**Background**

Robotics clubs and teaching workshops want a five-finger robot hand that students can program, take apart and mend. It is a right hand of human size, fixed upright in front of a bench stand. The buyers have a filament printer, a bench drill and hand tools, and want to make their own spares. The maker is a small printing workshop. It builds 50 hands a year, has no budget for moulds, and one person assembles them. This should be a cheap product of its kind.

**Goals**

- Each finger and the thumb closes on its own command. The thumb can lie beside the palm or meet the index finger pad to pad.
- Any fingertip or the thumb tip holds 0.1 kg in any position, also with the stand laid down. The whole hand holds 0.5 kg with the stand upright.
- A held object stays held when the power is cut.
- Any single movement takes less than 1 s over its full travel, unloaded.
- The last part of a finger, or the thumb, bears 3 N without damage, and the palm bears 5 N.
- Students knock the fingers: 8 N sideways at a fingertip must break nothing.

**Constraints**

- Wrist face to longest fingertip: 190 mm at most. Palm without thumb: 95 mm wide at most.
- Mass with mounting parts: 400 g at most.
- Everything that moves the hand rides in it. Only a power lead and a data lead leave it.
- Supply: 6 V, 20 W, through a 5.5 × 2.1 mm barrel plug. Data: USB mini-B.
- The stand has an upright face with four M3 threaded holes: two 31 mm apart, and two 22 mm apart and 35 mm higher.
- Use: indoors and dry, in short grips with rests between them.

# The design

**What the hand has to hold**

A finger works hardest when it is straight and level, with 0.1 kg (0.98 N) at its tip. Under lasting load, the mount works hardest with 0.5 kg held in front of the palm. I take that load 30 mm in front, and the hand's own 3.4 N at the palm face.

**Fitting the drives into a human outline**

1. **Six drives for thirteen joints.** Each finger gets one drive for two joints, and the thumb gets two. Three sprung joints have none. One 19 g drive per joint would add 7 × 19 = 133 g to this hand's 347 g. That makes 480 g, over the limit.

2. **Linear servos with a lead screw.** A geared rotary servo can be driven back by the load when the power goes. The chosen servo's screw holds about 9 N unpowered. It measures 42 to 62 mm between pins, pulls 8 N rated and 18 N peak, and runs at 28 mm/s.

3. **Four upright, one across, one in the thumb.** The servos are 15 mm wide, so a 17 mm finger pitch leaves 2 mm between parallel cases. The palm is 82 mm wide over its cover screws. A fifth upright servo would add a pitch and make 99 mm, over the limit. The thumb's swing servo therefore lies across the palm, below the others. The swing axis is upright, so that servo pulls it directly.

**Fingers that pull hard and survive knocks**

4. **Knuckle.** The rod pulls on the palm side of the knuckle, with a lever of 11.2 to 14.8 mm over 80°. This uses 19.1 mm of the 20 mm stroke.

5. **A rigid link for the middle joint.** A tendon would need tensioning by hand and a return spring that the servo always fights. The link crosses from a horn above the knuckle to the outer segment. With the finger open, its line passes 4.4 mm from the knuckle and 7.6 mm from the middle joint. The outer joint therefore starts at 4.4/7.6 = 0.58 of the knuckle's speed, which keeps an open finger strong. The rod needs 0.98 × (68 + 0.58 × 28.3)/11.5 = 7.2 N. With the finger's own weight I estimate up to 7.8 N, before friction.

6. **A link that gives one way.** A spring in the link holds the root pin at the end of its slot with 5.6 N. Gripping pulls the pin against solid plastic. A blow on the back of the tip compresses the spring, and the joint folds. The spring holds 5.6 × 7.6 = 43 N mm, against 0.98 × 31 = 30 N mm from the rated load.

7. **Three fingers yield sideways.** Little, ring and middle finger stand on carriers that turn 2° outward and 3° inward. A 3.4 N spring, 34 mm from the pin, centres each with 0.12 N m, so it yields at about 0.9 N at the tip. The index finger's carrier is part of the palm, because the thumb needs a partner that stays in one plane.

**Thumb**

8. **Swing and flexion.** An L-shaped bracket swings 88° on an upright pin and brings the thumb tip into the index finger's plane. The bracket carries the sixth servo and the flexion pin. The thumb opens 45° with levers of 11.2 mm shut and 28 mm open. Shut, 0.1 kg takes 0.98 × 98/11.2 = 8.6 N, or some 10 N with the thumb's weight. This exceeds the rated 8 N, so the servo manages only short holds there. With 63:1 gears instead of 30:1 it would pull 12 N rated, but at 15 mm/s it would take 17.5/15 = 1.17 s to open 45°. Opening 37° would take 13.6/15 = 0.91 s, yet no part of the hand ends the travel there, and a stop would have to bear that servo's 45 N stall.

   Level and wide open, the swing needs 0.98 × 96/9.4 = 10 N at the end of its travel, or some 12 N with the thumb and its servo. This exceeds the cross servo's rated 8 N, so it too manages only short holds there. With 63:1 gears it would need 19.1/15 = 1.3 s. The thumb's two drives must become servos that can lift and, unpowered, hold well over 12 N, as a heavier one in the thumb adds to the swing's load, and that still cover 19.1 mm in under 1 s. Their size, mass, price and share of the 20 W have to be worked out.

**Mount, power and leads**

9. **Two-piece bracket.** The wrist runs back as an 8 mm shelf over a wedge-shaped arm, which is screwed to a foot. Bending at the arm's front edge is (4.9 × 74.5 + 3.4 × 44.5)/(38.5 × 8²/6) = 1.3 MPa for a solid section. Four screws from above release the hand without opening it. The foot is bolted to the stand first, because the shelf later covers the upper bolts. Two spare M3 inserts sit on the wrist's thumb side.

10. **Electrics.** Six stalled motors draw 6 × 0.55 = 3.3 A, or 19.8 W at 6 V. The socket carries 5 A and the controller's motor rail 4 A. USB feeds only the logic. The controller sits behind the palm. Finger leads pass through slots that take a plug edgewise, and the thumb's lead is tied to a post. The power lead has a service loop, so the cover can be held off while it is unplugged.

**Material and making**

11. **Printed PETG.** There are eleven kinds of printed piece, and fifty hands a year can't pay for eleven moulds. The buyer can print the same pieces. PLA prints more easily but softens sooner near warm motors.

12. **Plain pins.** At stall the knuckle pin carries about 27 N on two 2.35 mm tongues: 27/(3 × 4.7) = 1.9 MPa. That needs no rolling bearings. The steel pins are pressed into forks reamed to 2.97 mm, and tongues reamed to 3.1 mm turn on them. Barbs at one end keep them in.

**Making list**

- Palm: printed standing on its wrist face, then reamed in line.
- Segments and thumb bracket: printed on their backs, so that layers run along the load.
- Carriers: printed on their sides, with the finger's pin holes upright.
- Links: printed flat and solid.
- Bracket arm: on its side. Foot: on its mounting face.
- Thumb body: open side up. Cover: on its lower edge. Tip cores: upright, in 0.1 mm layers.
- Springs: coiled from 0.45 mm wire.
- Bought: servos, controller, plugs, power socket, motor fuses, 26 pins, screws, inserts, tie and vinyl fingertip caps.

**Assembly and service**

1. Ream the prints and melt in the inserts.
2. Screw each core to its segment and stretch the cap over it.
3. Join the segments, set the spring in the link and pin the link to the outer segment.
4. Pin each finger to its carrier, or to the palm for the index. Add the servo: rear pin, then eye screw.
5. Put the spread springs in the palm. Bring each finger unit in from the front, 9 mm high, slide it down over its spring and press in the spread pin.
6. Build the thumb, hinge it to the palm and fit the cross servo.
7. Fit the controller and leads, then close the cover with two screws.
8. Screw the foot to the arm, bolt this bracket to the stand and screw the hand on from above.

**Check against the brief**

- Separate closing: met, with one drive per finger and two for the thumb.
- Thumb beside the palm: met at 0° of swing, where its centre plane lies 2 mm behind the palm face.
- Pinch: at the pads, the planes agree within 0.5 mm. Pad contact, near 44° of index and 25° of thumb opening, is to be tested.
- 0.1 kg: to be tested at the fingers, where an estimated 7.8 N, before friction, stands against the rated 8 N. Missed as a lasting load at the thumb when shut, or level and wide open. With the hand on its side, 0.98 N exceeds the 0.9 N of the spread spring, so a loaded finger leans about 1° to the side.
- 0.5 kg grasp: to be tested.
- Hold without power: to be tested at the fingers, where an estimated 7.8 N stands against about 9 N. Missed in the thumb's two worst positions.
- Under 1 s: met, 19.1/28 = 0.68 s at the slowest.
- 3 N on a finger or thumb: at worst, from the side, 3 × 15.2/6.7 = 6.8 MPa across the insert hole in the tip's tenon; the whole load path is to be tested. Pushed against its drive, an open finger loads the rod with 3 × 84.4/11.5 = 22 N, a shut thumb with 3 × 98/11.2 = 26 N, and the thumb's swing with 3 × 96/9.4 = 31 N. All three exceed the servo's 18 N peak, so whether its screw gives way unharmed must be settled with its maker before release, and likewise for the thumb's new servos.
- 5 N on the palm: 1.3 MPa in the shelf; the printed joints are to be tested.
- 8 N sideways: 8 × 15.2/6.7 = 18 MPa across the tenon's insert hole. To be tested, above all on the index fork, whose layers lie across the load. The same knock twists the mount with 8 × 172 = 1,400 N mm.
- Size: met, 172 mm long (limit 190) and 82 mm wide (limit 95).
- Mass: met, 347 g (limit 400).
- Everything aboard, two leads out: met.
- Supply and plugs: met, 19.8 W (limit 20).
- Stand: met. The pairs are 31 and 22 mm wide, as asked. The rows are 35.1 mm apart, inside the clearance of the 3.4 mm holes.
- Short grips: protection from a program that never rests is missed. The servos allow 20% duty and report nothing back, so the host must stop each grip at the object. There are no touch sensors, and the only stop switch is the supply's. A student's program can leave a motor stalled until it is hot enough to burn. Each servo's 6 V wire therefore needs a resettable fuse, to be chosen by a test in which the program keeps pushing: the fuse resets as it cools, and even then the case must never get hot, yet a normal grip must pass.
- Buyer's spares: every structural piece except pins, springs and fasteners can be printed. Whether a pin seat holds a second barbed pin is to be tested.
- Cost: not costed. Parts, above all the six servos, and labour at 50 hands a year have to be priced against similar hands.

Size, mass, speed and supply are checked above with the weaker thumb servos, which the model that follows still has. It has no motor fuses either, and both must change before release.

design.py (build123d, millimetres) builds the pieces and their assembly, and ends with product, the parts list, where each made piece names the folder of its shop programs. Its other words: bodies: what moves as one, the first standing still; joins: how the copies of a body hold; joints: a tree, each at 0 in the pose drawn; stops: copies that meet at the end of a range; loops: pins that close a linkage; springs: their two ends; cables: drawn only; order: each copy with the way it comes from, and how far; show: about six seconds of the product at work; stands: false if it is held, hung or bolted down; mounted: what a wall, door or bench holds; yearly: how many are made in a year; spec: the ratings, loads, sizes and flows of such a product; drives: what moves each axis; tools: tool points with their payload. Part 1 of 2:

FILE: design.py
"""Five-finger linkage hand: 13 joints, six linear servos, printed in PETG, on its wrist bracket.

The palm's frame: x toward the thumb, y from the palm face to the back, z up from the wrist face.
A finger's frame: the same axes, on the finger's centre plane, with z = 0 at its servo's rear pin.
"""
import math
from collections import namedtuple

from build123d import *


# ---- Fits and fasteners
PIN_D = 3  # hinge pins, barbed at the end that goes in last
BARB_D, BARB_ROOT_D, BARB_L, BARBS = 3.15, 2.85, 0.9, 2
TIGHT, FREE = 2.97, 3.1  # reamed: a press fit in both cheeks of a fork, free in a tongue
BARB_SEAT_D, BARB_SEAT_L = 3.08, 2.2  # reamed under the barbs in a finger's thin eyes, which a deeper bite would split between the layers
LEAD_IN = 0.3
SIDE_PLAY = 0.25
M3_PILOT, M3_CLEAR, M3_HEAD_ROOM = 2.5, 3.4, 6
M2_CLEAR = 2.2
M3_INSERT_D, M3_INSERT_L, LONG_INSERT_L = 4, 4, 5.7
M2_INSERT_D, M2_INSERT_L = 3, 3
PIN_MOUTH = 4.4  # the countersink round the pins on the palm side

# ---- Linear servo, PQ12 pattern: origin at the rear pin, rod along z, motor box toward +y
SERVO_SHUT, SERVO_STROKE, SERVO_PULL, SERVO_SPEED = 42, 20, 18, 28
SERVO_W, SERVO_BACK, SERVO_LEDGE = 15, 16, 5
SERVO_FOOT, SERVO_TOP = 3, 39
BARREL_D, ROD_D, ROD_L = 11, 5.8, 33
LUG_W, LUG_R = 5, 2.8
EYE_W, EYE_L = 6, 5.2
CASE_SCREWS = [(2.4, -3.4, 11.3), (5.6, 6.3, 37.4)]  # seats of their heads
SEAM_W, SEAM_DEPTH = 0.5, 0.6
LEAD_EXIT = 10.5
LUG_SLOT, EYE_SLOT, EYE_SWEEP_R = 5.6, 6.5, 4.3

# ---- Finger: pivots as (y, z)
FINGER_W = 14
FORK_SLOT, LINK_SLOT = 9.4, 4.2
TONGUE_W = FORK_SLOT - 2 * SIDE_PLAY
REAR, EYE = (-5.5, 0), (-9.5, 61.4)
KNUCKLE, MIDDLE = (2.6, 52.8), (0, 92.5)
LINK_ROOT = (3.8, 61.8)  # nearly over the knuckle, so that the middle joint starts slowly and an open finger is strong
LINK_END = (-10.4, 98.3)
LINK_KNEE = (-9.3, 85.5)
LINK_T, LINK_W, LINK_KNEE_W, LINK_EYE_R = 3, 4.6, 6.4, 3
LINK_SEAT = LINK_T + 2 * SIDE_PLAY
KNUCKLE_RANGE, MIDDLE_RANGE = 80, 64
CARRIER_BACK, SPINE_T, HEEL_T = 15.8, (5, 6.5), 5  # the spine thickens toward the knuckle
FORK_R, FORK_FOOT, FORK_FLOOR, HORN_R = 6.2, 42.7, 46.2, 3.2
HORN_HEEL = (CARRIER_BACK - HORN_R, 58.5)
FORK_FRONT = KNUCKLE[0] - FORK_R
KNUCKLE_TONGUE_R, MIDDLE_TONGUE_R, OUTER_CHEEK_R = 4.5, 3.7, 4.8
EAR_R = 3  # round every axle screw
CHEEK_FRONT, EAR_FOOT, EAR_CHAMFER = EYE[0] - EAR_R, EYE[1] - EAR_R, 1.7
CHEEK_BACK, CHEEK_FOOT, CHEEK_FLAT = 6.5, 59.3, 67
HORN_ROOM = HORN_R + 0.3
NECK_FRONT, NECK_BACK = -4.8, LINK_ROOT[0] - HORN_ROOM  # the neck stops a finger that is bent back, on the horn
CHEEK_CROWN, CHEEK_END, SHOULDER = (-10, 74.5), (-4, 80.5), (3, 87)
WEB_FRONT, WEB_Z = 1.3, (78, 83.5)
KNUCKLE_WEB_Z = (KNUCKLE[1] - 2, LINK_ROOT[1] - LINK_EYE_R - 0.4)  # ties the tongues together against a push from the side; the link goes in over it
EYE_SCREW_SEAT = 5
TIP_BASE, TIP_LEAN = (-4.8, 103.6), 25
PLUG_WAY = 9  # room for a servo plug with its key
LEAD_SLOT_W, LEAD_SLOT_Z = 4.4, (-1.2, HEEL_T / 2 + PLUG_WAY)  # the plug passes straight over the heel, edgewise

# ---- Fingertip: origin on the seat of the segment, z along the tip
TENON = (4, 5.5, 7)
TIP_SCREW_Z, TIP_SCREW_SEAT = 3.8, 3.6
CORE_D, CORE_L = 9.5, 23.7
CAP_BORE, CAP_WALL, CAP_RIM, CAP_L = 8.7, 0.9, 0.8, 25.2  # the bore is drawn as sold, though it stretches 9% over the core

# ---- Springs
# The middle spring lies in a window of the link and holds the root pin at the end of its slot. Its 5.6 N stay inside the link and cost
# the servo nothing; they hold 42 N mm or more at the middle joint, against 31 from the rated load. A harder blow from behind folds the joint.
MIDDLE_WIRE, MIDDLE_OD, MIDDLE_COILS, MIDDLE_FREE, MIDDLE_FITTED = 0.45, 3.8, 7, 11.5, 8
MIDDLE_SLOT_W, MIDDLE_WINDOW_W, MIDDLE_WINDOW_WALL = PIN_D + 0.3, MIDDLE_OD + 0.4, 1.6  # pin and spring slide between faces as printed
# The spread spring lies in a pocket of the palm's top edge; a forked blade of the carrier comes down over it, in a slit through its axis.
SPREAD_WIRE, SPREAD_OD, SPREAD_COILS, SPREAD_FREE, SPREAD_FITTED = 0.45, 4, 5, 8.8, 7
SPREAD_SPRING_Y, SPREAD_SPRING_Z, SPREAD_POCKET, SPREAD_FUNNEL = 19.5, 27, SPREAD_OD + 0.3, 1.3
BLADE_W, BLADE_T, BLADE_FOOT, HOOK_Z = 12, 1.5, 23.8, (32.2, 35)

# ---- Palm
PITCH = 17
# name: x of the finger's root, height of its rear pin, angle by which it is fanned out
FINGERS = {"little": (-1.5 * PITCH, 37.5, 5), "ring": (-0.5 * PITCH, 41.5, 3.5), "middle": (0.5 * PITCH, 45.5, 2), "index": (1.5 * PITCH, 40, 0)}
SPREADING = ["little", "ring", "middle"]
SPREAD_DROP, SPREAD_TONGUE_R, SPREAD_RANGE = 7, 3.6, (-2, 3)  # the range counts toward the thumb
BRIDGE_X, BRIDGE_FOOT, BRIDGE_T, BRIDGE_DROP = (-33, 17.8), 25.5, 3, 3.5
SPREAD_LIFT = 9  # a finger unit comes from the front so far above its place, and its lead slides down in the slot
BRIDGE_STEPS, PLATE_STEPS = (-16.5, 0.5), (-20, -2)
PLATE_FRONT, PLATE_T, PLATE_RISE = CARRIER_BACK + SIDE_PLAY, 3, 31
PLATE_BACK = PLATE_FRONT + PLATE_T
FRAME_FRONT, FRAME_LEFT, FRAME_FOOT = 2, -29.5, 6.5
WINDOW_X, WINDOW_FOOT, WINDOW_DEPTH = (-23.9, 15.5), 8.5, 11.3
CROSS_LEAD_X = (-27.9, -20.5)
RIM_W, RIM_FOOT, BAY_FLOOR_BACK = 3.5, 58.5, 27
WRIST_W, WRIST_BACK, WRIST_T = 41, 40, 8
NOTCH_W, NOTCH_H, NOTCH_BACK, EAR_BLEND = 33.4, 5.5, 18, 1
WRIST_HOLES = {2.5: [(-17.8, 29), (17.8, 29)], 2: [(0, 25.5), (-16.5, 37.3), (16.5, 37.3)]}
WRIST_HOLE_DEPTH = 6
SIDE_INSERTS = [(21.3, 4.5), (33.3, 4.5)]
THUMB_LEAD_HOLE, THUMB_LEAD_WINDOW = (24.3, 34), (PLUG_WAY, 5)
TIE_AT, TIE_W, TIE_T = (20, PLATE_BACK + 5.5, 44), 2.5, 1  # where the thumb's lead is tied
TIE_POST_T, TIE_POST_H, TIE_SPAN = 2.6, 7, 4.6
BULKHEAD_T, BULKHEAD_TOP, USB_WINDOW = 2.2, 31, (9, 12.5)

# ---- Thumb swing: points as (x, y)
SWING, CROSS_REAR, CROSS_EYE, CROSS_Z = (25.7, 4.3), (-26.6, -5.5), (34.8, -6), 16.5
SWING_RANGE = (0, 88)  # at its end the thumb's tip moves in the index finger's plane
SWING_RELIEF = (1.5, 3)  # off the frame's corner, for the yoke
SWING_LUG_X, SWING_LUG_BACK, SWING_HUB_R = 30.5, 13, 4.2
SWING_LUGS = [(6.5, 9.75), (26.5, 29.5)]
YOKE_Z = (SWING_LUGS[0][1] + SIDE_PLAY, SWING_LUGS[1][0] - SIDE_PLAY)
YOKE_TOP, YOKE_FRONT = 23.5, -2
CROSS_FORK_Z = (YOKE_Z[0], 25)

# ---- Thumb: points as (x, z), about the centre plane y = THUMB_Y
THUMB_Y = 2
FLEX, THUMB_REAR, THUMB_EYE = (52.5, 14.2), (46.5, 42), (54.6, 84)
FLEX_RANGE = 45
POST_X, POST_T, POST_SLOT_FOOT, POST_EDGE = (41.6, 47.2), 10, 28, 0.4
ARM_T, LOBE_R, THUMB_T, PANEL_T, THUMB_ROOM = 6.5, 5, 13, 20, 15.8
THUMB_TIP_BASE, THUMB_TIP_LEAN, THUMB_NECK = (56.8, 94), 13, 9.5
THUMB_BACK = [(57.5, 14), (59.8, 27.5, 12), (68.8, 36, 8), (77, 81, 12), (63.3, 90.3, 7)]
THUMB_FRONT = [(53.8, 88), (53, 79), (51.7, 57), (47.5, 14.5)]
PAD_FOOT = [(48.8, 20.2, 0.3), (55, 21.5, 3), (59.5, 29.3, 10), (67.9, 36.6, 7), (76.1, 80.5, 11), (61.3, 90.7, 3), (55.3, 90, 1), (53.3, 79, 20), (52, 57, 20)]
PAD_FACE = [(49.7, 23.2, 0.3), (52.6, 24.5, 3), (57, 32.5, 10), (64.5, 39.8, 5), (71.4, 79.8, 5), (59.8, 87.8, 2), (56.6, 86.8, 1), (54.6, 79, 20), (53, 57, 20)]
PANEL_BLEND, THUMB_EDGE = [(0, 0), (0.85, 0.7), (0.9, 0.9), (1, 1)], 0.6  # sections from foot to face, as parts of the way inward and upward
THUMB_POCKET = [(44, 25), (49.5, 26.5), (63.6, 40.8, 2), (70.7, 77.7, 1), (44, 82.9)]

# ---- Back cover: side view as (y, z)
COVER_T, COVER_CORNER, COVER_PLAY = 2.5, 5, 0.4
COVER_FRONT, COVER_BACK = [(12, 11.5), (2, 87)], [(40, 11.5), (24.5, 87)]
COVER_TOP, COVER_TOP_TILT = (0, 2.5, 81.5), (7, -2.3)  # its top edge rises toward the back and toward the thumb
COVER_LEFT, COVER_RIGHT, COVER_SPLAY = -35.9, 37, FINGERS["little"][2]
COVER_RIGHT_FOOT = 40
COVER_SCREW_LEFT, COVER_SCREW_RIGHT, COVER_BOSS_D = (21, 24), (14, 79.5), 7
JACK_AT, JACK_HOLE, JACK_THREAD, JACK_L = (-22, 21), 8.2, 5.5, 9.5

# ---- Six-channel USB servo controller, behind the palm
BOARD_L, BOARD_W, BOARD_T = 30.5, 21.6, 1.6
BOARD_AT, BOARD_PAD = (2, PLATE_BACK + 1.5, 19.3), 8
BOARD_HOLES = [(-12.5, 8), (12.5, -8)]
HEADER_PITCH, HEADER_PIN, HEADER_X, HEADER_Y, HEADER_PIN_L, PLUG_L = 2.54, 0.64, 4.4, 7.5, 6, 14
KEY_W, KEY_H, SHROUD_T = 0.8, 0.6, 0.5  # the rib on the pulse side of each plug, and the wall round the header
SUPPLY_AT, SUPPLY_SIZE, SUPPLY_PITCH, SUPPLY_PIN, SUPPLY_PIN_L = (11, 2), (7.9, 11, 6.5), 3.96, 1.14, 7.7  # JST VH, two ways
SUPPLY_KEY = (4.5, 1.2)  # its polarising wall
CORE_WIRE_D, CORE_PITCH, POWER_D = 1.1, 1.15, 1.6  # flat three-core leads of 0.14 mm2, and supply wires of 0.5 mm2
CHANNELS = ["middle", "cross", "little", "ring", "thumb", "index"]

# ---- Wrist bracket: side view as (y, z)
BRACKET_W, BRACKET_KNEE, BRACKET_END, BRACKET_JOINT = 38.5, 44.5, (63, -19.3), 69
SHELF_BACK, SHELF_W = 68.5, 34  # the wrist runs on over the bracket's arm
BRACKET_SCREWS = [(side * 12, y) for y in (55, 65) for side in (-1, 1)]  # two rows, driven from above
BRACKET_SCREW_SEAT, SHELF_SPIGOT_Y = 6.6, 52
FOOT_W, FOOT_Y, FOOT_Z, PEDESTAL_W, FOOT_FLARE = 38.5, (75, 78), (-34, 9.5), 37.5, 5.5
FOOT_WAIST, FOOT_TOP_W, FOOT_LUG_FRONT = -16, 31, 73
FOOT_SCREW_ROWS, FOOT_SCREW_SEAT = [(14.5, -16.3), (5, -3.5)], 74.5
FOOT_SCREWS = [(side * x, z) for x, z in FOOT_SCREW_ROWS for side in (-1, 1)]
# Four M3 bolts hold the bracket to its mount. A straight driver reaches them all from the front, before the hand is set on.
FOOT_HOLE_EDGE = 4.2
FOOT_HOLE_ROWS = [(15.5, FOOT_Y[0], FOOT_Z[0] + FOOT_HOLE_EDGE), (11, FOOT_LUG_FRONT, FOOT_Z[1] - FOOT_HOLE_EDGE)]
SIDE_NOTCH_DEPTH, SIDE_NOTCH_BACK, SIDE_NOTCH_Z = 2.2, 58, (-11, -10.2)
SPIGOT = (12, 2, 4)
HAND = Pos(0, 0, -FOOT_Z[0])

X, Y, Z = Vector(1, 0, 0), Vector(0, 1, 0), Vector(0, 0, 1)
ON_FLOOR = (Align.CENTER, Align.CENTER, Align.MIN)
Bore = namedtuple("Bore", "at along d depth mouth for_insert blind", defaults=[None, False, False])


# ---------------------------------------------------------------- sketch and feature helpers
def outline(*corners):
    """A polygon of (u, v) corners; a third number rounds that corner."""
    points = [c[:2] for c in corners]
    area = sum(a[0] * b[1] - a[1] * b[0] for a, b in zip(points, points[1:] + points[:1]))
    with BuildSketch() as sketch:
        Polygon(*(points if area > 0 else points[::-1]), align=None)
        for u, v, r in (c for c in corners if len(c) == 3):
            fillet(sketch.vertices().sort_by_distance((u, v, 0))[0], r)
    return sketch.sketch


def both_sides(*corners):
    """The corners of one side, then their mirror images about u = 0."""
    return [*corners, *((-u, *rest) for u, *rest in reversed(corners))]


def lozenge(a, radius_a, b, radius_b):
    """Two circles and the tangents between them."""
    heading = math.atan2(b[1] - a[1], b[0] - a[0])
    side = math.acos((radius_a - radius_b) / math.dist(a, b))
    touch = lambda c, r, way: (c[0] + r * math.cos(heading + way * side), c[1] + r * math.sin(heading + way * side))
    with BuildSketch() as sketch:
        with BuildLine():
            Line(touch(a, radius_a, -1), touch(b, radius_b, -1))
            ThreePointArc(touch(b, radius_b, -1), touch(b, radius_b, 0), touch(b, radius_b, 1))
            Line(touch(b, radius_b, 1), touch(a, radius_a, 1))
            ThreePointArc(touch(a, radius_a, 1), touch(a, -radius_a, 0), touch(a, radius_a, -1))
        make_face()
    return sketch.sketch


def block(x, y, z, mode=Mode.ADD):
    """A box between limits; a single number is a width about zero."""
    spans = [(-s / 2, s / 2) if isinstance(s, (int, float)) else s for s in (x, y, z)]
    with Locations(tuple(sum(s) / 2 for s in spans)):
        Box(*(abs(s[1] - s[0]) for s in spans), mode=mode)


def about(centre, width):
    return centre - width / 2, centre + width / 2


def facing(y):
    """The x-z sketch plane at depth y; it extrudes toward the palm side."""
    return Plane.XZ.offset(-y)


def mouth_of(bore):
    return bore.mouth or bore.d + 2 * LEAD_IN


def cutter(d, depth, mouth):
    with BuildPart() as tool:
        Cylinder(d / 2, depth, align=ON_FLOOR)
        Cone(mouth / 2, d / 2, (mouth - d) / 2, align=ON_FLOOR)
    return tool.part


def drill(bores):
    """Cuts each bore, with a lead-in chamfer at its mouth."""
    add([seat(bore.at, bore.along) * cutter(bore.d, bore.depth, mouth_of(bore)) for bore in bores], mode=Mode.SUBTRACT)


def across(pivot, width, d, depth=None):
    """A bore through a finger piece, from its thumb side."""
    return Bore(Vector(width / 2, *pivot), -X, d, depth or width)


def barb_seat(pivot):
    """The wider first step of a finger pin's bore; the shank is pressed in beyond it."""
    return Bore(Vector(FINGER_W / 2, *pivot), -X, BARB_SEAT_D, BARB_SEAT_L, TIGHT + 2 * LEAD_IN, blind=True)


def round_end(at, along, radius, width):
    """The round end of a tongue, chamfered to enter its fork."""
    with BuildPart() as end:
        Cylinder(radius, width)
        chamfer(end.edges().filter_by(GeomType.CIRCLE), LEAD_IN)
    return seat(at, along) * end.part


def toward(a, b, distance):
    return tuple(p + (q - p) * distance / math.dist(a, b) for p, q in zip(a, b))


def spot(frame, *point):
    return (frame * Pos(*point)).position


def way(frame, direction):
    return spot(frame, direction) - frame.position


def seat(at, normal):
    """The place of a screw, pin or insert whose z axis points along normal."""
    return Plane(at, z_dir=normal).location


# ---------------------------------------------------------------- frames
def finger_frame(name, spread=0):
    x, z, fan = FINGERS[name]
    return Pos(x, 0, z - SPREAD_DROP) * Rot(0, spread - fan, 0) * Pos(0, 0, SPREAD_DROP)


def cover_left(z):
    return COVER_LEFT - (z - COVER_BACK[0][1]) * math.tan(math.radians(COVER_SPLAY))


def cover_back(z):
    (y0, z0), (y1, z1) = COVER_BACK
    return y0 + (y1 - y0) * (z - z0) / (z1 - z0)


MIDDLE_SPRING = Plane((0, *toward(LINK_ROOT, LINK_END, PIN_D / 2)), x_dir=X, z_dir=Vector(0, *LINK_END) - Vector(0, *LINK_ROOT)).location
SPREAD_SPRING = seat((-SPREAD_FITTED / 2, SPREAD_SPRING_Y, SPREAD_SPRING_Z), X)
FINGER_TIP = Pos(0, *TIP_BASE) * Rot(TIP_LEAN, 0, 0)
THUMB_TIP = Pos(THUMB_TIP_BASE[0], THUMB_Y, THUMB_TIP_BASE[1]) * Rot(0, -THUMB_TIP_LEAN, 0) * Rot(0, 0, -90)
BOARD = Plane(BOARD_AT, x_dir=-X, z_dir=Y).location
LEFT_WALL = seat((cover_left(COVER_SCREW_LEFT[1]), *COVER_SCREW_LEFT), way(Rot(0, -COVER_SPLAY, 0), -X))
RIGHT_WALL = seat((COVER_RIGHT, *COVER_SCREW_RIGHT), X)
BACK_LEAN = math.atan2(COVER_BACK[0][0] - COVER_BACK[1][0], COVER_BACK[1][1] - COVER_BACK[0][1])
JACK = Plane((JACK_AT[0], cover_back(JACK_AT[1]), JACK_AT[1]), x_dir=-X, z_dir=(0, math.cos(BACK_LEAN), math.sin(BACK_LEAN))).location


# ---------------------------------------------------------------- finger
KNUCKLE_BORES = [*(across(pivot, FINGER_W, TIGHT) for pivot in (REAR, KNUCKLE, LINK_ROOT)), barb_seat(REAR), barb_seat(LINK_ROOT)]
CARRIER_BORES = [*KNUCKLE_BORES, Bore(Vector(0, BRIDGE_T + SIDE_PLAY, -SPREAD_DROP), Y, FREE, CARRIER_BACK - BRIDGE_T - SIDE_PLAY)]


def carrier_body():
    """Rear fork, spine and knuckle fork: what the three carriers and the palm's index post share."""
    slot_back = KNUCKLE[0] + KNUCKLE_TONGUE_R + 0.5
    with BuildPart() as body:
        with BuildSketch(Plane.YZ):
            add(outline((REAR[0], -HEEL_T / 2), (CARRIER_BACK, -HEEL_T / 2), (CARRIER_BACK, HORN_HEEL[1]), HORN_HEEL, LINK_ROOT, (LINK_ROOT[0] - HORN_R, LINK_ROOT[1]),
                        (LINK_ROOT[0] - HORN_R, KNUCKLE[1]), (FORK_FRONT, KNUCKLE[1]), (FORK_FRONT, FORK_FOOT),
                        (CARRIER_BACK - SPINE_T[1], FORK_FOOT, 1.5), (CARRIER_BACK - SPINE_T[0], HEEL_T / 2, 1), (REAR[0], HEEL_T / 2)))
            with Locations(REAR):
                Circle(LUG_R)
            with Locations(KNUCKLE):
                Circle(FORK_R)
        extrude(amount=FINGER_W / 2, both=True)
        with BuildSketch(facing(slot_back)):
            with Locations((0, FORK_FLOOR + 10)):
                RectangleRounded(FORK_SLOT, 20, 1.2)
        extrude(amount=2 * FORK_R, mode=Mode.SUBTRACT)
        # horn for the link's root pin
        with BuildSketch(Plane.YZ):
            add(lozenge(LINK_ROOT, HORN_R, HORN_HEEL, HORN_R))
        extrude(amount=FINGER_W / 2, both=True)
        block(LINK_SLOT, (FORK_FRONT, CARRIER_BACK), (KNUCKLE[1], CHEEK_FLAT), Mode.SUBTRACT)
        block(LUG_SLOT, (REAR[0] - 4, REAR[0] + 3.4), 2 * HEEL_T, Mode.SUBTRACT)
        block(LEAD_SLOT_W, (2.5, CARRIER_BACK), LEAD_SLOT_Z, Mode.SUBTRACT)
    return body.part


def make_carrier():
    front = BRIDGE_T + SIDE_PLAY
    with BuildPart() as carrier:
        add(carrier_body())
        # tongue for the spread pin
        block(2 * SPREAD_TONGUE_R, (front, CARRIER_BACK), (-SPREAD_DROP, -HEEL_T / 2))
        add(round_end((0, (front + CARRIER_BACK) / 2, -SPREAD_DROP), Y, SPREAD_TONGUE_R, CARRIER_BACK - front))
        # hook over the palm's top edge; its forked blade takes the spread spring and runs between the stops
        blade_y, notch, notch_top = about(SPREAD_SPRING_Y, BLADE_T), SPREAD_FITTED / 2, SPREAD_SPRING_Z + SPREAD_POCKET / 2
        block(BLADE_W, (CARRIER_BACK, blade_y[1]), HOOK_Z)
        with BuildSketch(facing(blade_y[1])):
            add(outline(*both_sides((notch, notch_top), (notch, BLADE_FOOT + 1.2), (notch + 0.6, BLADE_FOOT),
                                    (BLADE_W / 2 - 0.5, BLADE_FOOT), (BLADE_W / 2, BLADE_FOOT + 1), (BLADE_W / 2, HOOK_Z[0]))))
        extrude(amount=BLADE_T)
        drill(CARRIER_BORES)
    return carrier.part


# The servos' axle screws form their thread in both cheeks of a fork: they lock themselves, and can't draw the fork onto the eye.
# They work in shear, with 5.5 mm of thread in a finger and 7.5 or more elsewhere.
FIRST_BORES = [across(KNUCKLE, TONGUE_W, FREE), across(MIDDLE, TONGUE_W, FREE), across(EYE, 2 * EYE_SCREW_SEAT, M3_PILOT, EYE_SCREW_SEAT + FINGER_W / 2)]


def make_first_segment():
    shoulder_back, over_horn = (CHEEK_BACK - 2.1, SHOULDER[1]), LINK_ROOT[1] + HORN_ROOM
    with BuildPart() as segment:
        # cheeks
        with BuildSketch(Plane.YZ):
            with BuildLine():
                Polyline((CHEEK_FRONT, CHEEK_FLAT), (CHEEK_FRONT, EAR_FOOT + EAR_CHAMFER), (CHEEK_FRONT + EAR_CHAMFER, EAR_FOOT), (EYE[0] + EAR_R, EAR_FOOT), (NECK_FRONT, CHEEK_FOOT),
                         (NECK_BACK, CHEEK_FOOT), (NECK_BACK, LINK_ROOT[1]))
                TangentArc((NECK_BACK, LINK_ROOT[1]), (LINK_ROOT[0], over_horn), tangent=(0, 1))
                Polyline((LINK_ROOT[0], over_horn), (CHEEK_BACK, over_horn), (CHEEK_BACK, WEB_Z[1]), shoulder_back, SHOULDER, CHEEK_END)
                ThreePointArc(CHEEK_END, CHEEK_CROWN, (CHEEK_FRONT, CHEEK_FLAT))
            make_face()
        extrude(amount=FINGER_W / 2, both=True)
        # tongues at both ends; the knuckle's runs into the neck in an arc round the horn
        with BuildSketch(Plane.YZ):
            add(outline((KNUCKLE[0] - KNUCKLE_TONGUE_R, KNUCKLE[1]), KNUCKLE, (KNUCKLE[0] + 1, KNUCKLE[1] + 4), (NECK_BACK, LINK_ROOT[1]), (NECK_FRONT, CHEEK_FOOT)))
            with Locations(LINK_ROOT):
                Circle(HORN_ROOM, mode=Mode.SUBTRACT)
            add(outline(CHEEK_END, SHOULDER, (MIDDLE[0] + MIDDLE_TONGUE_R, MIDDLE[1]), (MIDDLE[0] - MIDDLE_TONGUE_R, MIDDLE[1])))
        extrude(amount=TONGUE_W / 2, both=True)
        add([round_end((0, *KNUCKLE), X, KNUCKLE_TONGUE_R, TONGUE_W), round_end((0, *MIDDLE), X, MIDDLE_TONGUE_R, TONGUE_W)])
        # way of the link; the two webs that are left join the cheeks
        with BuildSketch(Plane.YZ):
            with Locations((0, WEB_Z[0])):
                Rectangle(40, 70)
            add(outline((WEB_FRONT, WEB_Z[0] + 2), (WEB_FRONT + 2, WEB_Z[0]), (CHEEK_BACK, WEB_Z[0]), (CHEEK_BACK, WEB_Z[1]), (WEB_FRONT, WEB_Z[1])), mode=Mode.SUBTRACT)
            with Locations((NECK_FRONT, KNUCKLE_WEB_Z[0])):
                Rectangle(NECK_BACK - NECK_FRONT, KNUCKLE_WEB_Z[1] - KNUCKLE_WEB_Z[0], align=Align.MIN, mode=Mode.SUBTRACT)
        extrude(amount=LINK_SLOT / 2, both=True, mode=Mode.SUBTRACT)
        block(EYE_SLOT, (CHEEK_FRONT, EYE[0] + EYE_SWEEP_R), (EAR_FOOT, CHEEK_END[1]), Mode.SUBTRACT)
        # notch for the eye screw's head, open at the front and the foot
        with BuildSketch(Plane.YZ.offset(EYE_SCREW_SEAT)):
            with Locations((EYE[0] + EAR_R, EYE[1] + EAR_R)):
                RectangleRounded(4 * EAR_R, 4 * EAR_R, EAR_R, align=(Align.MAX, Align.MAX))
        extrude(amount=FINGER_W / 2, mode=Mode.SUBTRACT)
        drill(FIRST_BORES)
    return segment.part


def tenon_bores(tip):
    return [Bore(spot(tip, TENON[0] / 2, 0, TIP_SCREW_Z), way(tip, -X), M2_INSERT_D, TENON[0], M2_INSERT_D + 0.2, for_insert=True)]


def tenon():
    """The blade that a fingertip is screwed to."""
    with BuildPart() as blade:
        Box(*TENON, align=ON_FLOOR)
        chamfer(blade.edges().group_by(Axis.Z)[-1], 0.5)
    return blade.part


OUTER_BORES = [across(MIDDLE, FINGER_W, TIGHT), across(LINK_END, FINGER_W, TIGHT), barb_seat(LINK_END), *tenon_bores(FINGER_TIP)]


def make_outer_segment():
    front, back = (tuple(spot(FINGER_TIP, 0, side * (CORE_D / 2 + CAP_WALL), 0))[1:] for side in (-1, 1))
    rear, roof = MIDDLE[0] + OUTER_CHEEK_R, MIDDLE[1] + 7.5
    with BuildPart() as segment:
        with BuildSketch(Plane.YZ):
            add(lozenge(MIDDLE, OUTER_CHEEK_R, LINK_END, LINK_EYE_R))
            add(outline(LINK_END, MIDDLE, (rear, MIDDLE[1]), (rear, roof - 1, 5), back, front))
        extrude(amount=FINGER_W / 2, both=True)
        # room for the tongues, between the link's barrel and the back wall
        with BuildSketch(Plane.YZ):
            add(outline((LINK_END[0] - 2 * LINK_EYE_R, SHOULDER[1] - 1), (rear, SHOULDER[1] - 1), (rear, MIDDLE[1] + 4.3), (WEB_FRONT, MIDDLE[1] + 4.3), (WEB_FRONT, roof),
                        (LINK_END[0] + LINK_EYE_R + 1, roof), LINK_END))
            with Locations(LINK_END):
                Circle(LINK_EYE_R, mode=Mode.SUBTRACT)
        extrude(amount=FORK_SLOT / 2, both=True, mode=Mode.SUBTRACT)
        with BuildSketch(Plane.YZ):
            add(lozenge(LINK_END, LINK_EYE_R + 0.3, (LINK_END[0] - 5, LINK_END[1]), LINK_EYE_R + 0.3))
        extrude(amount=LINK_SEAT / 2, both=True, mode=Mode.SUBTRACT)
        with Locations(FINGER_TIP):
            add(tenon())
        drill(OUTER_BORES)
    return segment.part


LINK_BORES = [across(LINK_END, LINK_T, FREE), across(LINK_ROOT, LINK_T, FREE)]


def make_link():
    window_r = MIDDLE_WINDOW_W / 2 + MIDDLE_WINDOW_WALL
    shoulder, window_end = (toward(LINK_ROOT, LINK_END, PIN_D / 2 + s) for s in (0, MIDDLE_FITTED))
    path = [(LINK_ROOT, LINK_EYE_R), (shoulder, window_r), (window_end, window_r), (LINK_KNEE, LINK_KNEE_W / 2), (LINK_END, LINK_W / 2)]
    with BuildPart() as link:
        # shank, wide round the window and where it bends furthest from the line of its pull
        with BuildSketch(Plane.YZ):
            for a, b in zip(path, path[1:]):
                add(lozenge(*a, *b))
            with Locations(LINK_END):
                Circle(LINK_EYE_R)
        extrude(amount=LINK_T / 2, both=True)
        chamfer(link.faces().filter_by(Axis.X).edges(), LEAD_IN)
        # the root pin's slot opens into the spring's window; the shoulders between them hold the spring until the pin is in
        with Locations(MIDDLE_SPRING):
            block(LINK_T, MIDDLE_SLOT_W, (-PIN_D / 2, 0), Mode.SUBTRACT)
            block(LINK_T, MIDDLE_WINDOW_W, (0, MIDDLE_FITTED), Mode.SUBTRACT)
        drill(LINK_BORES)
    return link.part


CORE_BORES = [Bore(Vector(TIP_SCREW_SEAT, 0, TIP_SCREW_Z), -X, M2_CLEAR, TIP_SCREW_SEAT, M2_CLEAR + 0.2)]


def make_tip_core():
    with BuildPart() as core:
        Cylinder(CORE_D / 2, CORE_L - CORE_D / 2, align=ON_FLOOR)
        with Locations((0, 0, CORE_L - CORE_D / 2)):
            Sphere(CORE_D / 2, arc_size1=0, align=ON_FLOOR)
        block((-TENON[0] / 2 - 0.3, TENON[0] / 2), TENON[1] + 0.3, (0, TENON[2] + 0.4), Mode.SUBTRACT)
        with Locations(Plane((TIP_SCREW_SEAT, 0, TIP_SCREW_Z), z_dir=X)):
            Cylinder(2.2, CORE_D, align=ON_FLOOR, mode=Mode.SUBTRACT)
        with Locations(Plane((0, 0, TIP_SCREW_Z), z_dir=-X)):
            Cylinder(M2_CLEAR / 2, TENON[0] / 2 + 1.2, align=ON_FLOOR, mode=Mode.SUBTRACT)
        drill(CORE_BORES)
    return core.part


def make_cap():
    """Dipped vinyl end cap as it sits: the drip at its end, and stretched over the screw's head."""
    inner, outer, shoulder = CAP_BORE / 2, CORE_D / 2 + CAP_WALL, CORE_L - CORE_D / 2
    with BuildPart() as cap:
        with BuildSketch(Plane.XZ):
            with BuildLine():
                Polyline((0, CAP_L), (0, CAP_RIM), (outer - 0.4, CAP_RIM), (outer, CAP_RIM + 0.5), (outer, shoulder))
                flank = TangentArc((outer, shoulder), (outer * 0.5, shoulder + outer * math.sqrt(0.75)), tangent=(0, 1))
                Spline(flank @ 1, (0, CAP_L), tangents=[flank % 1, (-1, 0)])
            make_face()
        revolve(axis=Axis.Z)
        with BuildSketch(Plane.XZ):
            with Locations((outer - 2.4, 0)):
                with Locations((0, TIP_SCREW_Z + 0.9)):
                    Ellipse(3.1, 5.6)
                Rectangle(3.2, 2 * CORE_L, align=(Align.MAX, Align.CENTER), mode=Mode.SUBTRACT)
        revolve(axis=Axis((outer - 2.4, 0, 0), Z))
        split(bisect_by=Plane.XY.offset(CAP_RIM))
        Cylinder(inner, shoulder, align=ON_FLOOR, mode=Mode.SUBTRACT)
        with Locations((0, 0, shoulder)):
            Sphere(inner, mode=Mode.SUBTRACT)
        with BuildSketch():
            add(outline((0, -2.1), (4.6, -2.1), (5.3, -1.3), (5.3, 1.3), (4.6, 2.1), (0, 2.1)))
        extrude(amount=TIP_SCREW_Z + 2.1, mode=Mode.SUBTRACT)
    return cap.part


def compression_spring(outside, wire, fitted):
    with BuildPart() as spring:
        with BuildSketch():
            Circle(outside / 2)
            Circle(outside / 2 - wire, mode=Mode.SUBTRACT)
        extrude(amount=fitted)
    return spring.part


def make_middle_spring():
    return compression_spring(MIDDLE_OD, MIDDLE_WIRE, MIDDLE_FITTED)


def make_spread_spring():
    return compression_spring(SPREAD_OD, SPREAD_WIRE, SPREAD_FITTED)


# ---------------------------------------------------------------- palm
INDEX = finger_frame("index")
SPREAD_PIN_L = 18
TIE_POST_X = (-CORE_WIRE_D / 2 - TIE_POST_T, -CORE_WIRE_D / 2)
PALM_BORES = [
    *(b._replace(at=spot(INDEX, b.at)) for b in KNUCKLE_BORES),
    *(Bore(spot(finger_frame(n), 0, 0, -SPREAD_DROP), Y, TIGHT, PLATE_BACK, PIN_MOUTH) for n in SPREADING),
    Bore(Vector(*SWING, SWING_LUGS[0][0]), Z, TIGHT, SWING_LUGS[1][1] - SWING_LUGS[0][0], PIN_MOUTH + 1),
    Bore(Vector(*CROSS_REAR, CROSS_FORK_Z[0]), Z, M3_PILOT, CROSS_FORK_Z[1] - CROSS_FORK_Z[0]),
    *(Bore(spot(wall, 0, 0, -COVER_T), way(wall, -Z), M3_INSERT_D, M3_INSERT_L + 2, M3_INSERT_D + 0.3, for_insert=True) for wall in (LEFT_WALL, RIGHT_WALL)),
    *(Bore(Vector(WRIST_W / 2, *at), -X, M3_INSERT_D, M3_INSERT_L + 1, M3_INSERT_D + 0.3, for_insert=True) for at in SIDE_INSERTS),
    *(Bore(Vector(*at, 0), Z, M3_CLEAR, BRACKET_SCREW_SEAT) for at in BRACKET_SCREWS),
    *(Bore(spot(BOARD, *hole, 0), -Y, M2_INSERT_D, M2_INSERT_L + 2.4, M2_INSERT_D + 0.2, for_insert=True) for hole in BOARD_HOLES),
]


def fanned(name, x, z, spread=0):
    """A point of a finger's frame, as (x, z) on the palm."""
    point = spot(finger_frame(name, spread), x, 0, z)
    return point.X, point.Z


def cover_section(z, inset):
    """The cover's plan at height z, inset from its outside."""
    left = cover_left(z) + inset / math.cos(math.radians(COVER_SPLAY))
    right, back, corner = COVER_RIGHT - inset, cover_back(z) - inset / math.cos(BACK_LEAN), COVER_CORNER - 0.6 * inset
    return outline((left, -inset), (right, -inset), (right, back - corner), (right - corner, back), (left + corner, back), (left, back - corner))


def cover_body(inset):
    with BuildPart() as body:
        for _, z in COVER_BACK:
            with BuildSketch(Plane.XY.offset(z)):
                add(cover_section(z, inset))
        loft(ruled=True)
    return body.part


def make_palm():
    half, (left, right) = WRIST_W / 2, BRIDGE_X
    index_x, index_z, _ = FINGERS["index"]
    ledges = [FINGERS[n][1] - BRIDGE_DROP for n in SPREADING]
    tops = [FINGERS[n][1] + PLATE_RISE for n in SPREADING]
    edge = index_x + FINGER_W / 2
    lower_left = [(left, BRIDGE_FOOT + 1), (FRAME_LEFT, BRIDGE_FOOT - 2.5), (FRAME_LEFT, FRAME_FOOT + 3), (FRAME_LEFT + 6, FRAME_FOOT), (-half, FRAME_FOOT), (-half, 0), (half, 0)]
    upper_left = [(edge - FINGER_W, tops[2]), (PLATE_STEPS[1], tops[2]), (PLATE_STEPS[1], tops[1]), (PLATE_STEPS[0], tops[1]), (PLATE_STEPS[0], tops[0]),
                  (left - 4.5, tops[0]), (left - 4.5, tops[0] - 4), (left - 1, ledges[0]), lower_left[0]]
    with BuildPart() as palm:
        # rim round the cable bay: it stiffens the back plate and fills the cover
        with BuildSketch(facing(WRIST_BACK)):
            add(outline((edge, tops[2]), *upper_left, lower_left[1], (left + RIM_W - 2, RIM_FOOT, 3), (edge - RIM_W, RIM_FOOT, 3),
                        (edge - RIM_W, index_z), (edge, index_z)))
        extrude(amount=WRIST_BACK - PLATE_BACK)
        add(cover_body(COVER_T + COVER_PLAY), mode=Mode.INTERSECT)
        # back plate
        with BuildSketch(facing(PLATE_BACK)):
            add(outline(*lower_left[1:], (half, FRAME_FOOT), (SWING_LUG_X - 3, FRAME_FOOT), (SWING_LUG_X, FRAME_FOOT + 3), (SWING_LUG_X, index_z - 5), (edge, index_z - HEEL_T / 2),
                        (edge, index_z + FORK_FLOOR), (edge - FINGER_W, index_z + FORK_FLOOR), *upper_left))
        extrude(amount=PLATE_T)
        # frame round the cross servo, and the wrist with its shelf
        with BuildSketch(facing(PLATE_FRONT)):
            add(outline(*lower_left, (half, BRIDGE_FOOT + 1)))
        extrude(amount=PLATE_FRONT - FRAME_FRONT)
        with BuildSketch():
            add(outline(*both_sides((half, PLATE_BACK), (half, WRIST_BACK), (BRACKET_W / 2, WRIST_BACK), (BRACKET_W / 2, BRACKET_KNEE), (SHELF_W / 2, SHELF_BACK, 3))))
        extrude(amount=WRIST_T)
        # floor of the cable bay, beside the wrist
        with BuildSketch(facing(PLATE_BACK)):
            add(outline((FRAME_LEFT, COVER_BACK[0][1]), *lower_left[2:5], (-half + 5, FRAME_FOOT), (-half + 5, COVER_BACK[0][1])))
        extrude(amount=PLATE_BACK - BAY_FLOOR_BACK)
        # bulkhead that braces the wrist and closes the controller's bay, with a window for the USB plug
        with BuildSketch(Plane.YZ.offset(half)):
            add(outline((PLATE_BACK, WRIST_T), *((cover_back(z) - COVER_T - COVER_PLAY, z) for z in (WRIST_T, BULKHEAD_TOP)), (PLATE_BACK, BULKHEAD_TOP)))
            with Locations((BOARD_AT[1] + BOARD_T + 2, BOARD_AT[2])):
                RectangleRounded(*USB_WINDOW, 1.5, mode=Mode.SUBTRACT)
        extrude(amount=-BULKHEAD_T)
        block(NOTCH_W, (0, NOTCH_BACK), (0, NOTCH_H), Mode.SUBTRACT)
        block(WINDOW_X, (0, WINDOW_DEPTH), (WINDOW_FOOT, BRIDGE_FOOT), Mode.SUBTRACT)
        block(CROSS_LEAD_X, (FRAME_FRONT + 1, PLATE_BACK), about(CROSS_Z, PLUG_WAY), Mode.SUBTRACT)  # the cross servo's lead and plug
        fillet(palm.edges().filter_by(Axis.X).filter_by_position(Axis.Z, 0, 0).group_by(Axis.Y)[0], EAR_BLEND)
        # stepped bridge
        with BuildSketch(facing(PLATE_FRONT)):
            add(outline((left, ledges[0] - 0.5), lower_left[0], (FRAME_LEFT, BRIDGE_FOOT - 2.5), (WINDOW_X[0], BRIDGE_FOOT - 2.5), (WINDOW_X[0], BRIDGE_FOOT), (right, BRIDGE_FOOT, 0.8), (right, ledges[2]),
                        (BRIDGE_STEPS[1], ledges[2]), (BRIDGE_STEPS[1], ledges[1]), (BRIDGE_STEPS[0], ledges[1]), (BRIDGE_STEPS[0], ledges[0])))
        extrude(amount=PLATE_FRONT)
        # rear fork of the cross servo
        with BuildSketch(Plane.XY.offset(CROSS_FORK_Z[0])):
            add(lozenge(CROSS_REAR, LUG_R, (CROSS_REAR[0], FRAME_FRONT - 2), LUG_R))
        extrude(amount=CROSS_FORK_Z[1] - CROSS_FORK_Z[0])
        block(about(CROSS_REAR[0], 8), (CROSS_REAR[1] - 4, CROSS_REAR[1] + 3.4), about(CROSS_Z, LUG_SLOT), Mode.SUBTRACT)
        # lugs of the thumb's swing pin
        for foot, top in SWING_LUGS:
            with BuildSketch(Plane.XY.offset(foot)):
                add(outline((right, PLATE_FRONT), (right, FRAME_FRONT), (half, FRAME_FRONT), (half + 1.5, SWING[1] - SWING_HUB_R), (SWING_LUG_X, SWING[1] - SWING_HUB_R, 3), (SWING_LUG_X, PLATE_FRONT)))
            extrude(amount=top - foot)
        block((half, SWING_LUG_X), (WINDOW_DEPTH, PLATE_FRONT), (SWING_LUGS[0][1], SWING_LUGS[1][0]))
        with BuildSketch(Plane.YZ.offset(half)):
            add(outline((SWING_LUG_BACK, FRAME_FOOT), (PLATE_BACK, FRAME_FOOT), (PLATE_BACK, SWING_LUGS[0][1])))
        extrude(amount=SWING_LUG_X - half, mode=Mode.SUBTRACT)
        with BuildSketch(Plane.XY.offset(SWING_LUGS[0][1])):
            add(outline((half, FRAME_FRONT), (half - SWING_RELIEF[0], FRAME_FRONT), (half, FRAME_FRONT + SWING_RELIEF[1])))
        extrude(amount=SWING_LUGS[1][0] - SWING_LUGS[0][1], mode=Mode.SUBTRACT)
        # the index finger's carrier is part of the palm
        with Locations(INDEX):
            add(carrier_body())
            block(FINGER_W, (CARRIER_BACK, PLATE_FRONT), (-HEEL_T / 2, FORK_FLOOR))
        block((right - 1, edge - FINGER_W), (0, PLATE_FRONT), (index_z - HEEL_T / 2, ledges[2]))
        # bosses for the cover and the controller
        with Locations(*(wall * Pos(0, 0, -COVER_T - 8) for wall in (LEFT_WALL, RIGHT_WALL))):
            Cylinder(COVER_BOSS_D / 2, 8, align=ON_FLOOR)
        block((left + 0.5, left + 5.5), (PLATE_FRONT, COVER_SCREW_LEFT[0]), (COVER_SCREW_LEFT[1] - 2.5, COVER_SCREW_LEFT[1] + 3.5))
        with Locations(*(BOARD * Pos(*hole, PLATE_BACK - BOARD_AT[1]) for hole in BOARD_HOLES)):
            Box(BOARD_PAD, BOARD_PAD, BOARD_AT[1] - PLATE_BACK, align=ON_FLOOR)
        # for each pivoted carrier: the spring's pocket with its funnel, the blade's slit whose ends are the stops, and room for the tongue
        low, high = BLADE_FOOT - 0.8, HOOK_Z[0]
        with BuildSketch(facing(SPREAD_SPRING_Y)):
            end, (floor, brim) = SPREAD_FITTED / 2, about(SPREAD_SPRING_Z, SPREAD_POCKET)
            pocket = both_sides((end, floor), (end, brim), (end + SPREAD_FUNNEL, PLATE_RISE - 0.3), (end + SPREAD_FUNNEL, high))
            for name in SPREADING:
                add(outline(*(fanned(name, *corner) for corner in pocket)))
        extrude(amount=SPREAD_POCKET / 2, both=True, mode=Mode.SUBTRACT)
        with BuildSketch(facing(SPREAD_SPRING_Y)):
            stop, (outward, inward) = BLADE_W / 2, SPREAD_RANGE
            for name in SPREADING:
                add(outline(fanned(name, -stop, low, outward), fanned(name, stop, low, inward), fanned(name, stop, high, inward), fanned(name, -stop, high, outward)))
        extrude(amount=BLADE_T / 2 + SIDE_PLAY, both=True, mode=Mode.SUBTRACT)
        with BuildSketch(facing(PLATE_FRONT)):
            for name in SPREADING:
                add(lozenge(fanned(name, 0, -SPREAD_DROP), SPREAD_TONGUE_R + 0.3, fanned(name, 0, 0), SPREAD_TONGUE_R + 0.8))
        extrude(amount=PLATE_FRONT - BRIDGE_T, mode=Mode.SUBTRACT)
        # ways for the leads
        with Locations(*map(finger_frame, FINGERS)):
            block(LEAD_SLOT_W, (CARRIER_BACK, PLATE_BACK), LEAD_SLOT_Z, Mode.SUBTRACT)
        with BuildSketch(facing(PLATE_BACK)):
            with Locations(THUMB_LEAD_HOLE):
                RectangleRounded(*THUMB_LEAD_WINDOW, 1)
        extrude(amount=PLATE_T, mode=Mode.SUBTRACT)
        # post with an eye for the thumb lead's tie
        with Locations(TIE_AT):
            block(TIE_POST_X, (PLATE_BACK - TIE_AT[1], TIE_SPAN / 2), TIE_POST_H)
            block(TIE_POST_X, (-TIE_SPAN / 2 - TIE_T - 1, -TIE_SPAN / 2), TIE_W + 1, Mode.SUBTRACT)
        # wrist face, with the socket of the bracket's spigot and the seats of its screws
        for d, places in WRIST_HOLES.items():
            with Locations(*places):
                Cylinder(d / 2, WRIST_HOLE_DEPTH, align=ON_FLOOR, mode=Mode.SUBTRACT)
        block(SPIGOT[0] + 0.3, about(SHELF_SPIGOT_Y, SPIGOT[2] + 0.3), (0, SPIGOT[1] + 0.3), Mode.SUBTRACT)
        with Locations(*((*at, BRACKET_SCREW_SEAT) for at in BRACKET_SCREWS)):
            Cylinder(M3_HEAD_ROOM / 2, WRIST_T, align=ON_FLOOR, mode=Mode.SUBTRACT)
        drill(PALM_BORES)
    return palm.part


COVER_BORES = [Bore(wall.position, way(wall, -Z), M3_CLEAR, COVER_T, M3_CLEAR + 0.2) for wall in (LEFT_WALL, RIGHT_WALL)]


def make_back_cover():
    foot, top = COVER_BACK[0][1], COVER_BACK[1][1]
    with BuildPart() as cover:
        add(cover_body(0))
        add(cover_body(COVER_T), mode=Mode.SUBTRACT)
        # lip that closes the top behind the carriers
        with BuildSketch(Plane.XY.offset(COVER_TOP[2])):
            add(cover_section(COVER_TOP[2], COVER_T - 0.5))
            Rectangle(200, 2 * (PLATE_BACK + COVER_PLAY), mode=Mode.SUBTRACT)
        extrude(amount=top - COVER_TOP[2], dir=(0, -math.sin(BACK_LEAN) / 2, math.cos(BACK_LEAN)))
        split(bisect_by=Plane(Pos(*COVER_TOP) * Rot(*COVER_TOP_TILT, 0)), keep=Keep.BOTTOM)
        with BuildSketch(Plane.YZ):
            add(outline(*COVER_FRONT, (2 * WRIST_BACK, top), (2 * WRIST_BACK, foot)))
        extrude(amount=60, both=True, mode=Mode.INTERSECT)
        # open on the thumb side, for the thumb's swing and the USB plug
        with BuildSketch(facing(2 * WRIST_BACK)):
            add(outline((WRIST_W / 2, foot), (50, foot), (50, COVER_RIGHT_FOOT), (COVER_RIGHT - COVER_T - 1, COVER_RIGHT_FOOT), (SWING_LUG_X, COVER_RIGHT_FOOT - 4), (SWING_LUG_X, foot + 9), (WRIST_W / 2, foot + 6)))
        extrude(amount=2 * WRIST_BACK, mode=Mode.SUBTRACT)
        with Locations(JACK):
            Cylinder(JACK_HOLE / 2, 3 * COVER_T, mode=Mode.SUBTRACT)
        drill(COVER_BORES)
    return cover.part


# ---------------------------------------------------------------- thumb
def through(pivot, thickness, d, mouth=None, depth=None):
    """A bore through a thumb piece, from its palm side."""
    return Bore(Vector(pivot[0], THUMB_Y - thickness / 2, pivot[1]), Y, d, depth or thickness, mouth)

YOKE_BORES = [Bore(Vector(*SWING, YOKE_Z[0]), Z, FREE, YOKE_Z[1] - YOKE_Z[0]),
              Bore(Vector(*CROSS_EYE, CROSS_FORK_Z[0]), Z, M3_PILOT, CROSS_FORK_Z[1] - CROSS_FORK_Z[0]),
              through(THUMB_REAR, POST_T, TIGHT, PIN_MOUTH - 0.6), through(FLEX, ARM_T, FREE)]


def make_thumb_bracket():
    back, ear_left, head = THUMB_Y + POST_T / 2, CROSS_EYE[0] - EAR_R, THUMB_REAR[1] + LUG_R
    with BuildPart() as bracket:
        # post with the fork for the thumb servo; its lead passes under the lug
        with BuildSketch(facing(THUMB_Y)):
            add(outline((POST_X[0], YOKE_Z[0]), (POST_X[1], YOKE_Z[0]), (POST_X[1], head - 9), (THUMB_REAR[0] + LUG_R, head - 7.5),
                        (THUMB_REAR[0] + LUG_R, head, LUG_R), (POST_X[0] + 1.3, head), (POST_X[0], head - 1.6)))
        extrude(amount=POST_T / 2, both=True)
        chamfer(bracket.faces().sort_by(Axis.Y)[0].edges(), POST_EDGE)
        block((POST_X[0], FLEX[0]), about(THUMB_Y, LUG_SLOT), (POST_SLOT_FOOT, head), Mode.SUBTRACT)
        # hub and yoke
        add(round_end((*SWING, sum(YOKE_Z) / 2), Z, SWING_HUB_R, YOKE_Z[1] - YOKE_Z[0]))
        with BuildSketch(Plane.XY.offset(YOKE_Z[0])):
            add(outline((SWING[0] - 2, SWING[1] - 3), (ear_left, YOKE_FRONT), (POST_X[0], YOKE_FRONT), (POST_X[0], back), (SWING[0] + 6, back), (SWING[0], SWING[1] + 3.8)))
        extrude(amount=YOKE_TOP - YOKE_Z[0])
        # ears for the cross servo's eye
        with BuildSketch(Plane.XY.offset(YOKE_Z[0])):
            with Locations(CROSS_EYE):
                Circle(EAR_R)
                Rectangle(2 * EAR_R, YOKE_FRONT - CROSS_EYE[1], align=(Align.CENTER, Align.MIN))
        extrude(amount=CROSS_FORK_Z[1] - YOKE_Z[0])
        with Locations((*CROSS_EYE, CROSS_Z)):
            Cylinder(EYE_SWEEP_R, EYE_SLOT, mode=Mode.SUBTRACT)
            block(2 * EAR_R, (0, YOKE_FRONT - CROSS_EYE[1]), EYE_SLOT, Mode.SUBTRACT)
        # arm for the flexion pin
        arm_r = FLEX[1] - YOKE_Z[0]
        block((POST_X[1], FLEX[0]), about(THUMB_Y, ARM_T), about(FLEX[1], 2 * arm_r))
        add(round_end((FLEX[0], THUMB_Y, FLEX[1]), Y, arm_r, ARM_T))
        drill(YOKE_BORES)
    return bracket.part


THUMB_BORES = [through(FLEX, THUMB_T, TIGHT, PIN_MOUTH + 0.4), through(THUMB_EYE, THUMB_T, M3_PILOT, depth=(THUMB_T + PANEL_T) / 2), *tenon_bores(THUMB_TIP)]


def make_thumb_body():
    neck = [(p.X, p.Z) for p in (spot(THUMB_TIP, 0, side * THUMB_NECK / 2, 0) for side in (1, -1))]
    with BuildPart() as thumb:
        with BuildSketch(facing(THUMB_Y)):
            add(outline(*THUMB_BACK, *neck, *THUMB_FRONT))
        extrude(amount=THUMB_T / 2, both=True)
        chamfer([edge for edge in thumb.faces().filter_by(Axis.Y).edges() if edge.center().X > THUMB_BACK[0][0]], THUMB_EDGE)
        with BuildSketch(facing(THUMB_Y)):
            with Locations(FLEX):
                Circle(LOBE_R)
            with Locations(THUMB_EYE):
                Circle(EAR_R + 0.2)
        extrude(amount=THUMB_T / 2, both=True)
        # panels over the servo's motor box; a wide chamfer, then a raised face with a rounded rim
        for side in (-1, 1):
            for inward, upward in PANEL_BLEND:
                with BuildSketch(facing(THUMB_Y + side * (THUMB_T + upward * (PANEL_T - THUMB_T)) / 2)):
                    add(outline(*(tuple(a + (b - a) * inward for a, b in zip(foot, face)) for foot, face in zip(PAD_FOOT, PAD_FACE))))
            loft(ruled=True)
        with Locations(Plane((THUMB_EYE[0], THUMB_Y + THUMB_T / 2, THUMB_EYE[1]), z_dir=Y)):
            Cylinder(EAR_R, (PANEL_T - THUMB_T) / 2, align=ON_FLOOR)  # boss for the screw's thread
        with Locations(Plane((THUMB_EYE[0], THUMB_Y - THUMB_T / 2, THUMB_EYE[1]), z_dir=-Y)):
            Cylinder(M3_HEAD_ROOM / 2, PANEL_T, align=ON_FLOOR, mode=Mode.SUBTRACT)
        with BuildSketch(facing(THUMB_Y)):
            add(outline(*THUMB_POCKET))
        extrude(amount=THUMB_ROOM / 2, both=True, mode=Mode.SUBTRACT)
        # slots for the rod's eye and the bracket's arm
        with BuildSketch(facing(THUMB_Y)):
            add(lozenge(THUMB_EYE, EYE_SWEEP_R, toward(THUMB_EYE, THUMB_REAR, 6), 5))
        extrude(amount=EYE_SLOT / 2, both=True, mode=Mode.SUBTRACT)
        with BuildSketch(facing(THUMB_Y)):
            add(outline((FLEX[0] - 8, FLEX[1] - 6), (FLEX[0] + 8, FLEX[1] - 6), (FLEX[0] + 8, FLEX[1] + 5.3), (FLEX[0] - 8, FLEX[1] + 5.3)))
        extrude(amount=ARM_T / 2 + SIDE_PLAY, both=True, mode=Mode.SUBTRACT)
        with Locations(THUMB_TIP):
            add(tenon())
        drill(THUMB_BORES)
    return thumb.part


# ---------------------------------------------------------------- wrist bracket
ARM_BORES = [*(Bore(Vector(*at, 0), -Z, M3_INSERT_D, LONG_INSERT_L + 1, M3_INSERT_D + 0.3, for_insert=True) for at in BRACKET_SCREWS),
             *(Bore(Vector(x, BRACKET_JOINT, z), -Y, M3_PILOT, 11, blind=z > BRACKET_END[1] / 2) for x, z in FOOT_SCREWS)]
FOOT_SPIGOT_Z = BRACKET_END[1] / 2


def make_bracket_arm():
    with BuildPart() as arm:
        with BuildSketch(Plane.YZ):
            add(outline((BRACKET_KNEE, 0), (BRACKET_KNEE, -0.6), BRACKET_END, (BRACKET_JOINT, BRACKET_END[1]), (BRACKET_JOINT, 0)))
        extrude(amount=BRACKET_W / 2, both=True)
        # chamfered lower corners, and a narrow notch each side
        for side in (-1, 1):
            edge = side * BRACKET_W / 2
            with BuildSketch(facing(BRACKET_JOINT)):
                add(outline((edge, BRACKET_END[1] + 3), (edge, BRACKET_END[1]), (edge - side * 1.5, BRACKET_END[1])))
            extrude(amount=BRACKET_JOINT - BRACKET_KNEE, mode=Mode.SUBTRACT)
            block((edge - side * SIDE_NOTCH_DEPTH, edge), (BRACKET_KNEE, SIDE_NOTCH_BACK), SIDE_NOTCH_Z, Mode.SUBTRACT)
        block(SPIGOT[0], about(SHELF_SPIGOT_Y, SPIGOT[2]), (0, SPIGOT[1]))
        chamfer(arm.edges().group_by(Axis.Z)[-1], 0.5)
        block(SPIGOT[0] + 0.3, (BRACKET_JOINT - SPIGOT[1] - 0.3, BRACKET_JOINT), about(FOOT_SPIGOT_Z, SPIGOT[2] + 0.3), Mode.SUBTRACT)
        drill(ARM_BORES)
    return arm.part


FOOT_BORES = [*(Bore(Vector(x, BRACKET_JOINT, z), Y, M3_CLEAR, FOOT_SCREW_SEAT - BRACKET_JOINT) for x, z in FOOT_SCREWS),
              *(Bore(Vector(side * x, y, z), Y, M3_CLEAR, FOOT_Y[1] - y) for x, y, z in FOOT_HOLE_ROWS for side in (-1, 1))]


def make_bracket_foot():
    low, flare_start = BRACKET_END[1], FOOT_Y[0] - FOOT_FLARE
    with BuildPart() as foot:
        block(FOOT_W, FOOT_Y, FOOT_Z)
        # pedestal, flared into the plate below, with a thicker lug for the upper bolts
        with BuildSketch(Plane.YZ):
            with BuildLine():
                Polyline((flare_start, low), (BRACKET_JOINT, low), (BRACKET_JOINT, 0), (FOOT_LUG_FRONT - 1.5, 0), (FOOT_LUG_FRONT, 1.5),
                         (FOOT_LUG_FRONT, FOOT_Z[1]), (FOOT_Y[0], FOOT_Z[1]), (FOOT_Y[0], low - FOOT_FLARE + 0.5))
                TangentArc((flare_start, low), (FOOT_Y[0], low - FOOT_FLARE + 0.5), tangent=(1, 0))
            make_face()
        extrude(amount=PEDESTAL_W / 2, both=True)
        with BuildSketch(facing(FOOT_Y[1])):
            add(outline(*both_sides((FOOT_W / 2, FOOT_Z[0], 3), (FOOT_W / 2, FOOT_WAIST), (FOOT_TOP_W / 2, FOOT_Z[1], 3))))
        extrude(amount=FOOT_Y[1] - BRACKET_JOINT, mode=Mode.INTERSECT)
        block(SPIGOT[0], (BRACKET_JOINT - SPIGOT[1], BRACKET_JOINT), about(FOOT_SPIGOT_Z, SPIGOT[2]))
        chamfer(foot.edges().group_by(Axis.Y)[0], 0.5)
        with Locations(*(seat((x, FOOT_SCREW_SEAT, z), Y) for x, z in FOOT_SCREWS)):
            Cylinder(M3_HEAD_ROOM / 2, 10, align=ON_FLOOR, mode=Mode.SUBTRACT)
        drill(FOOT_BORES)
    return foot.part
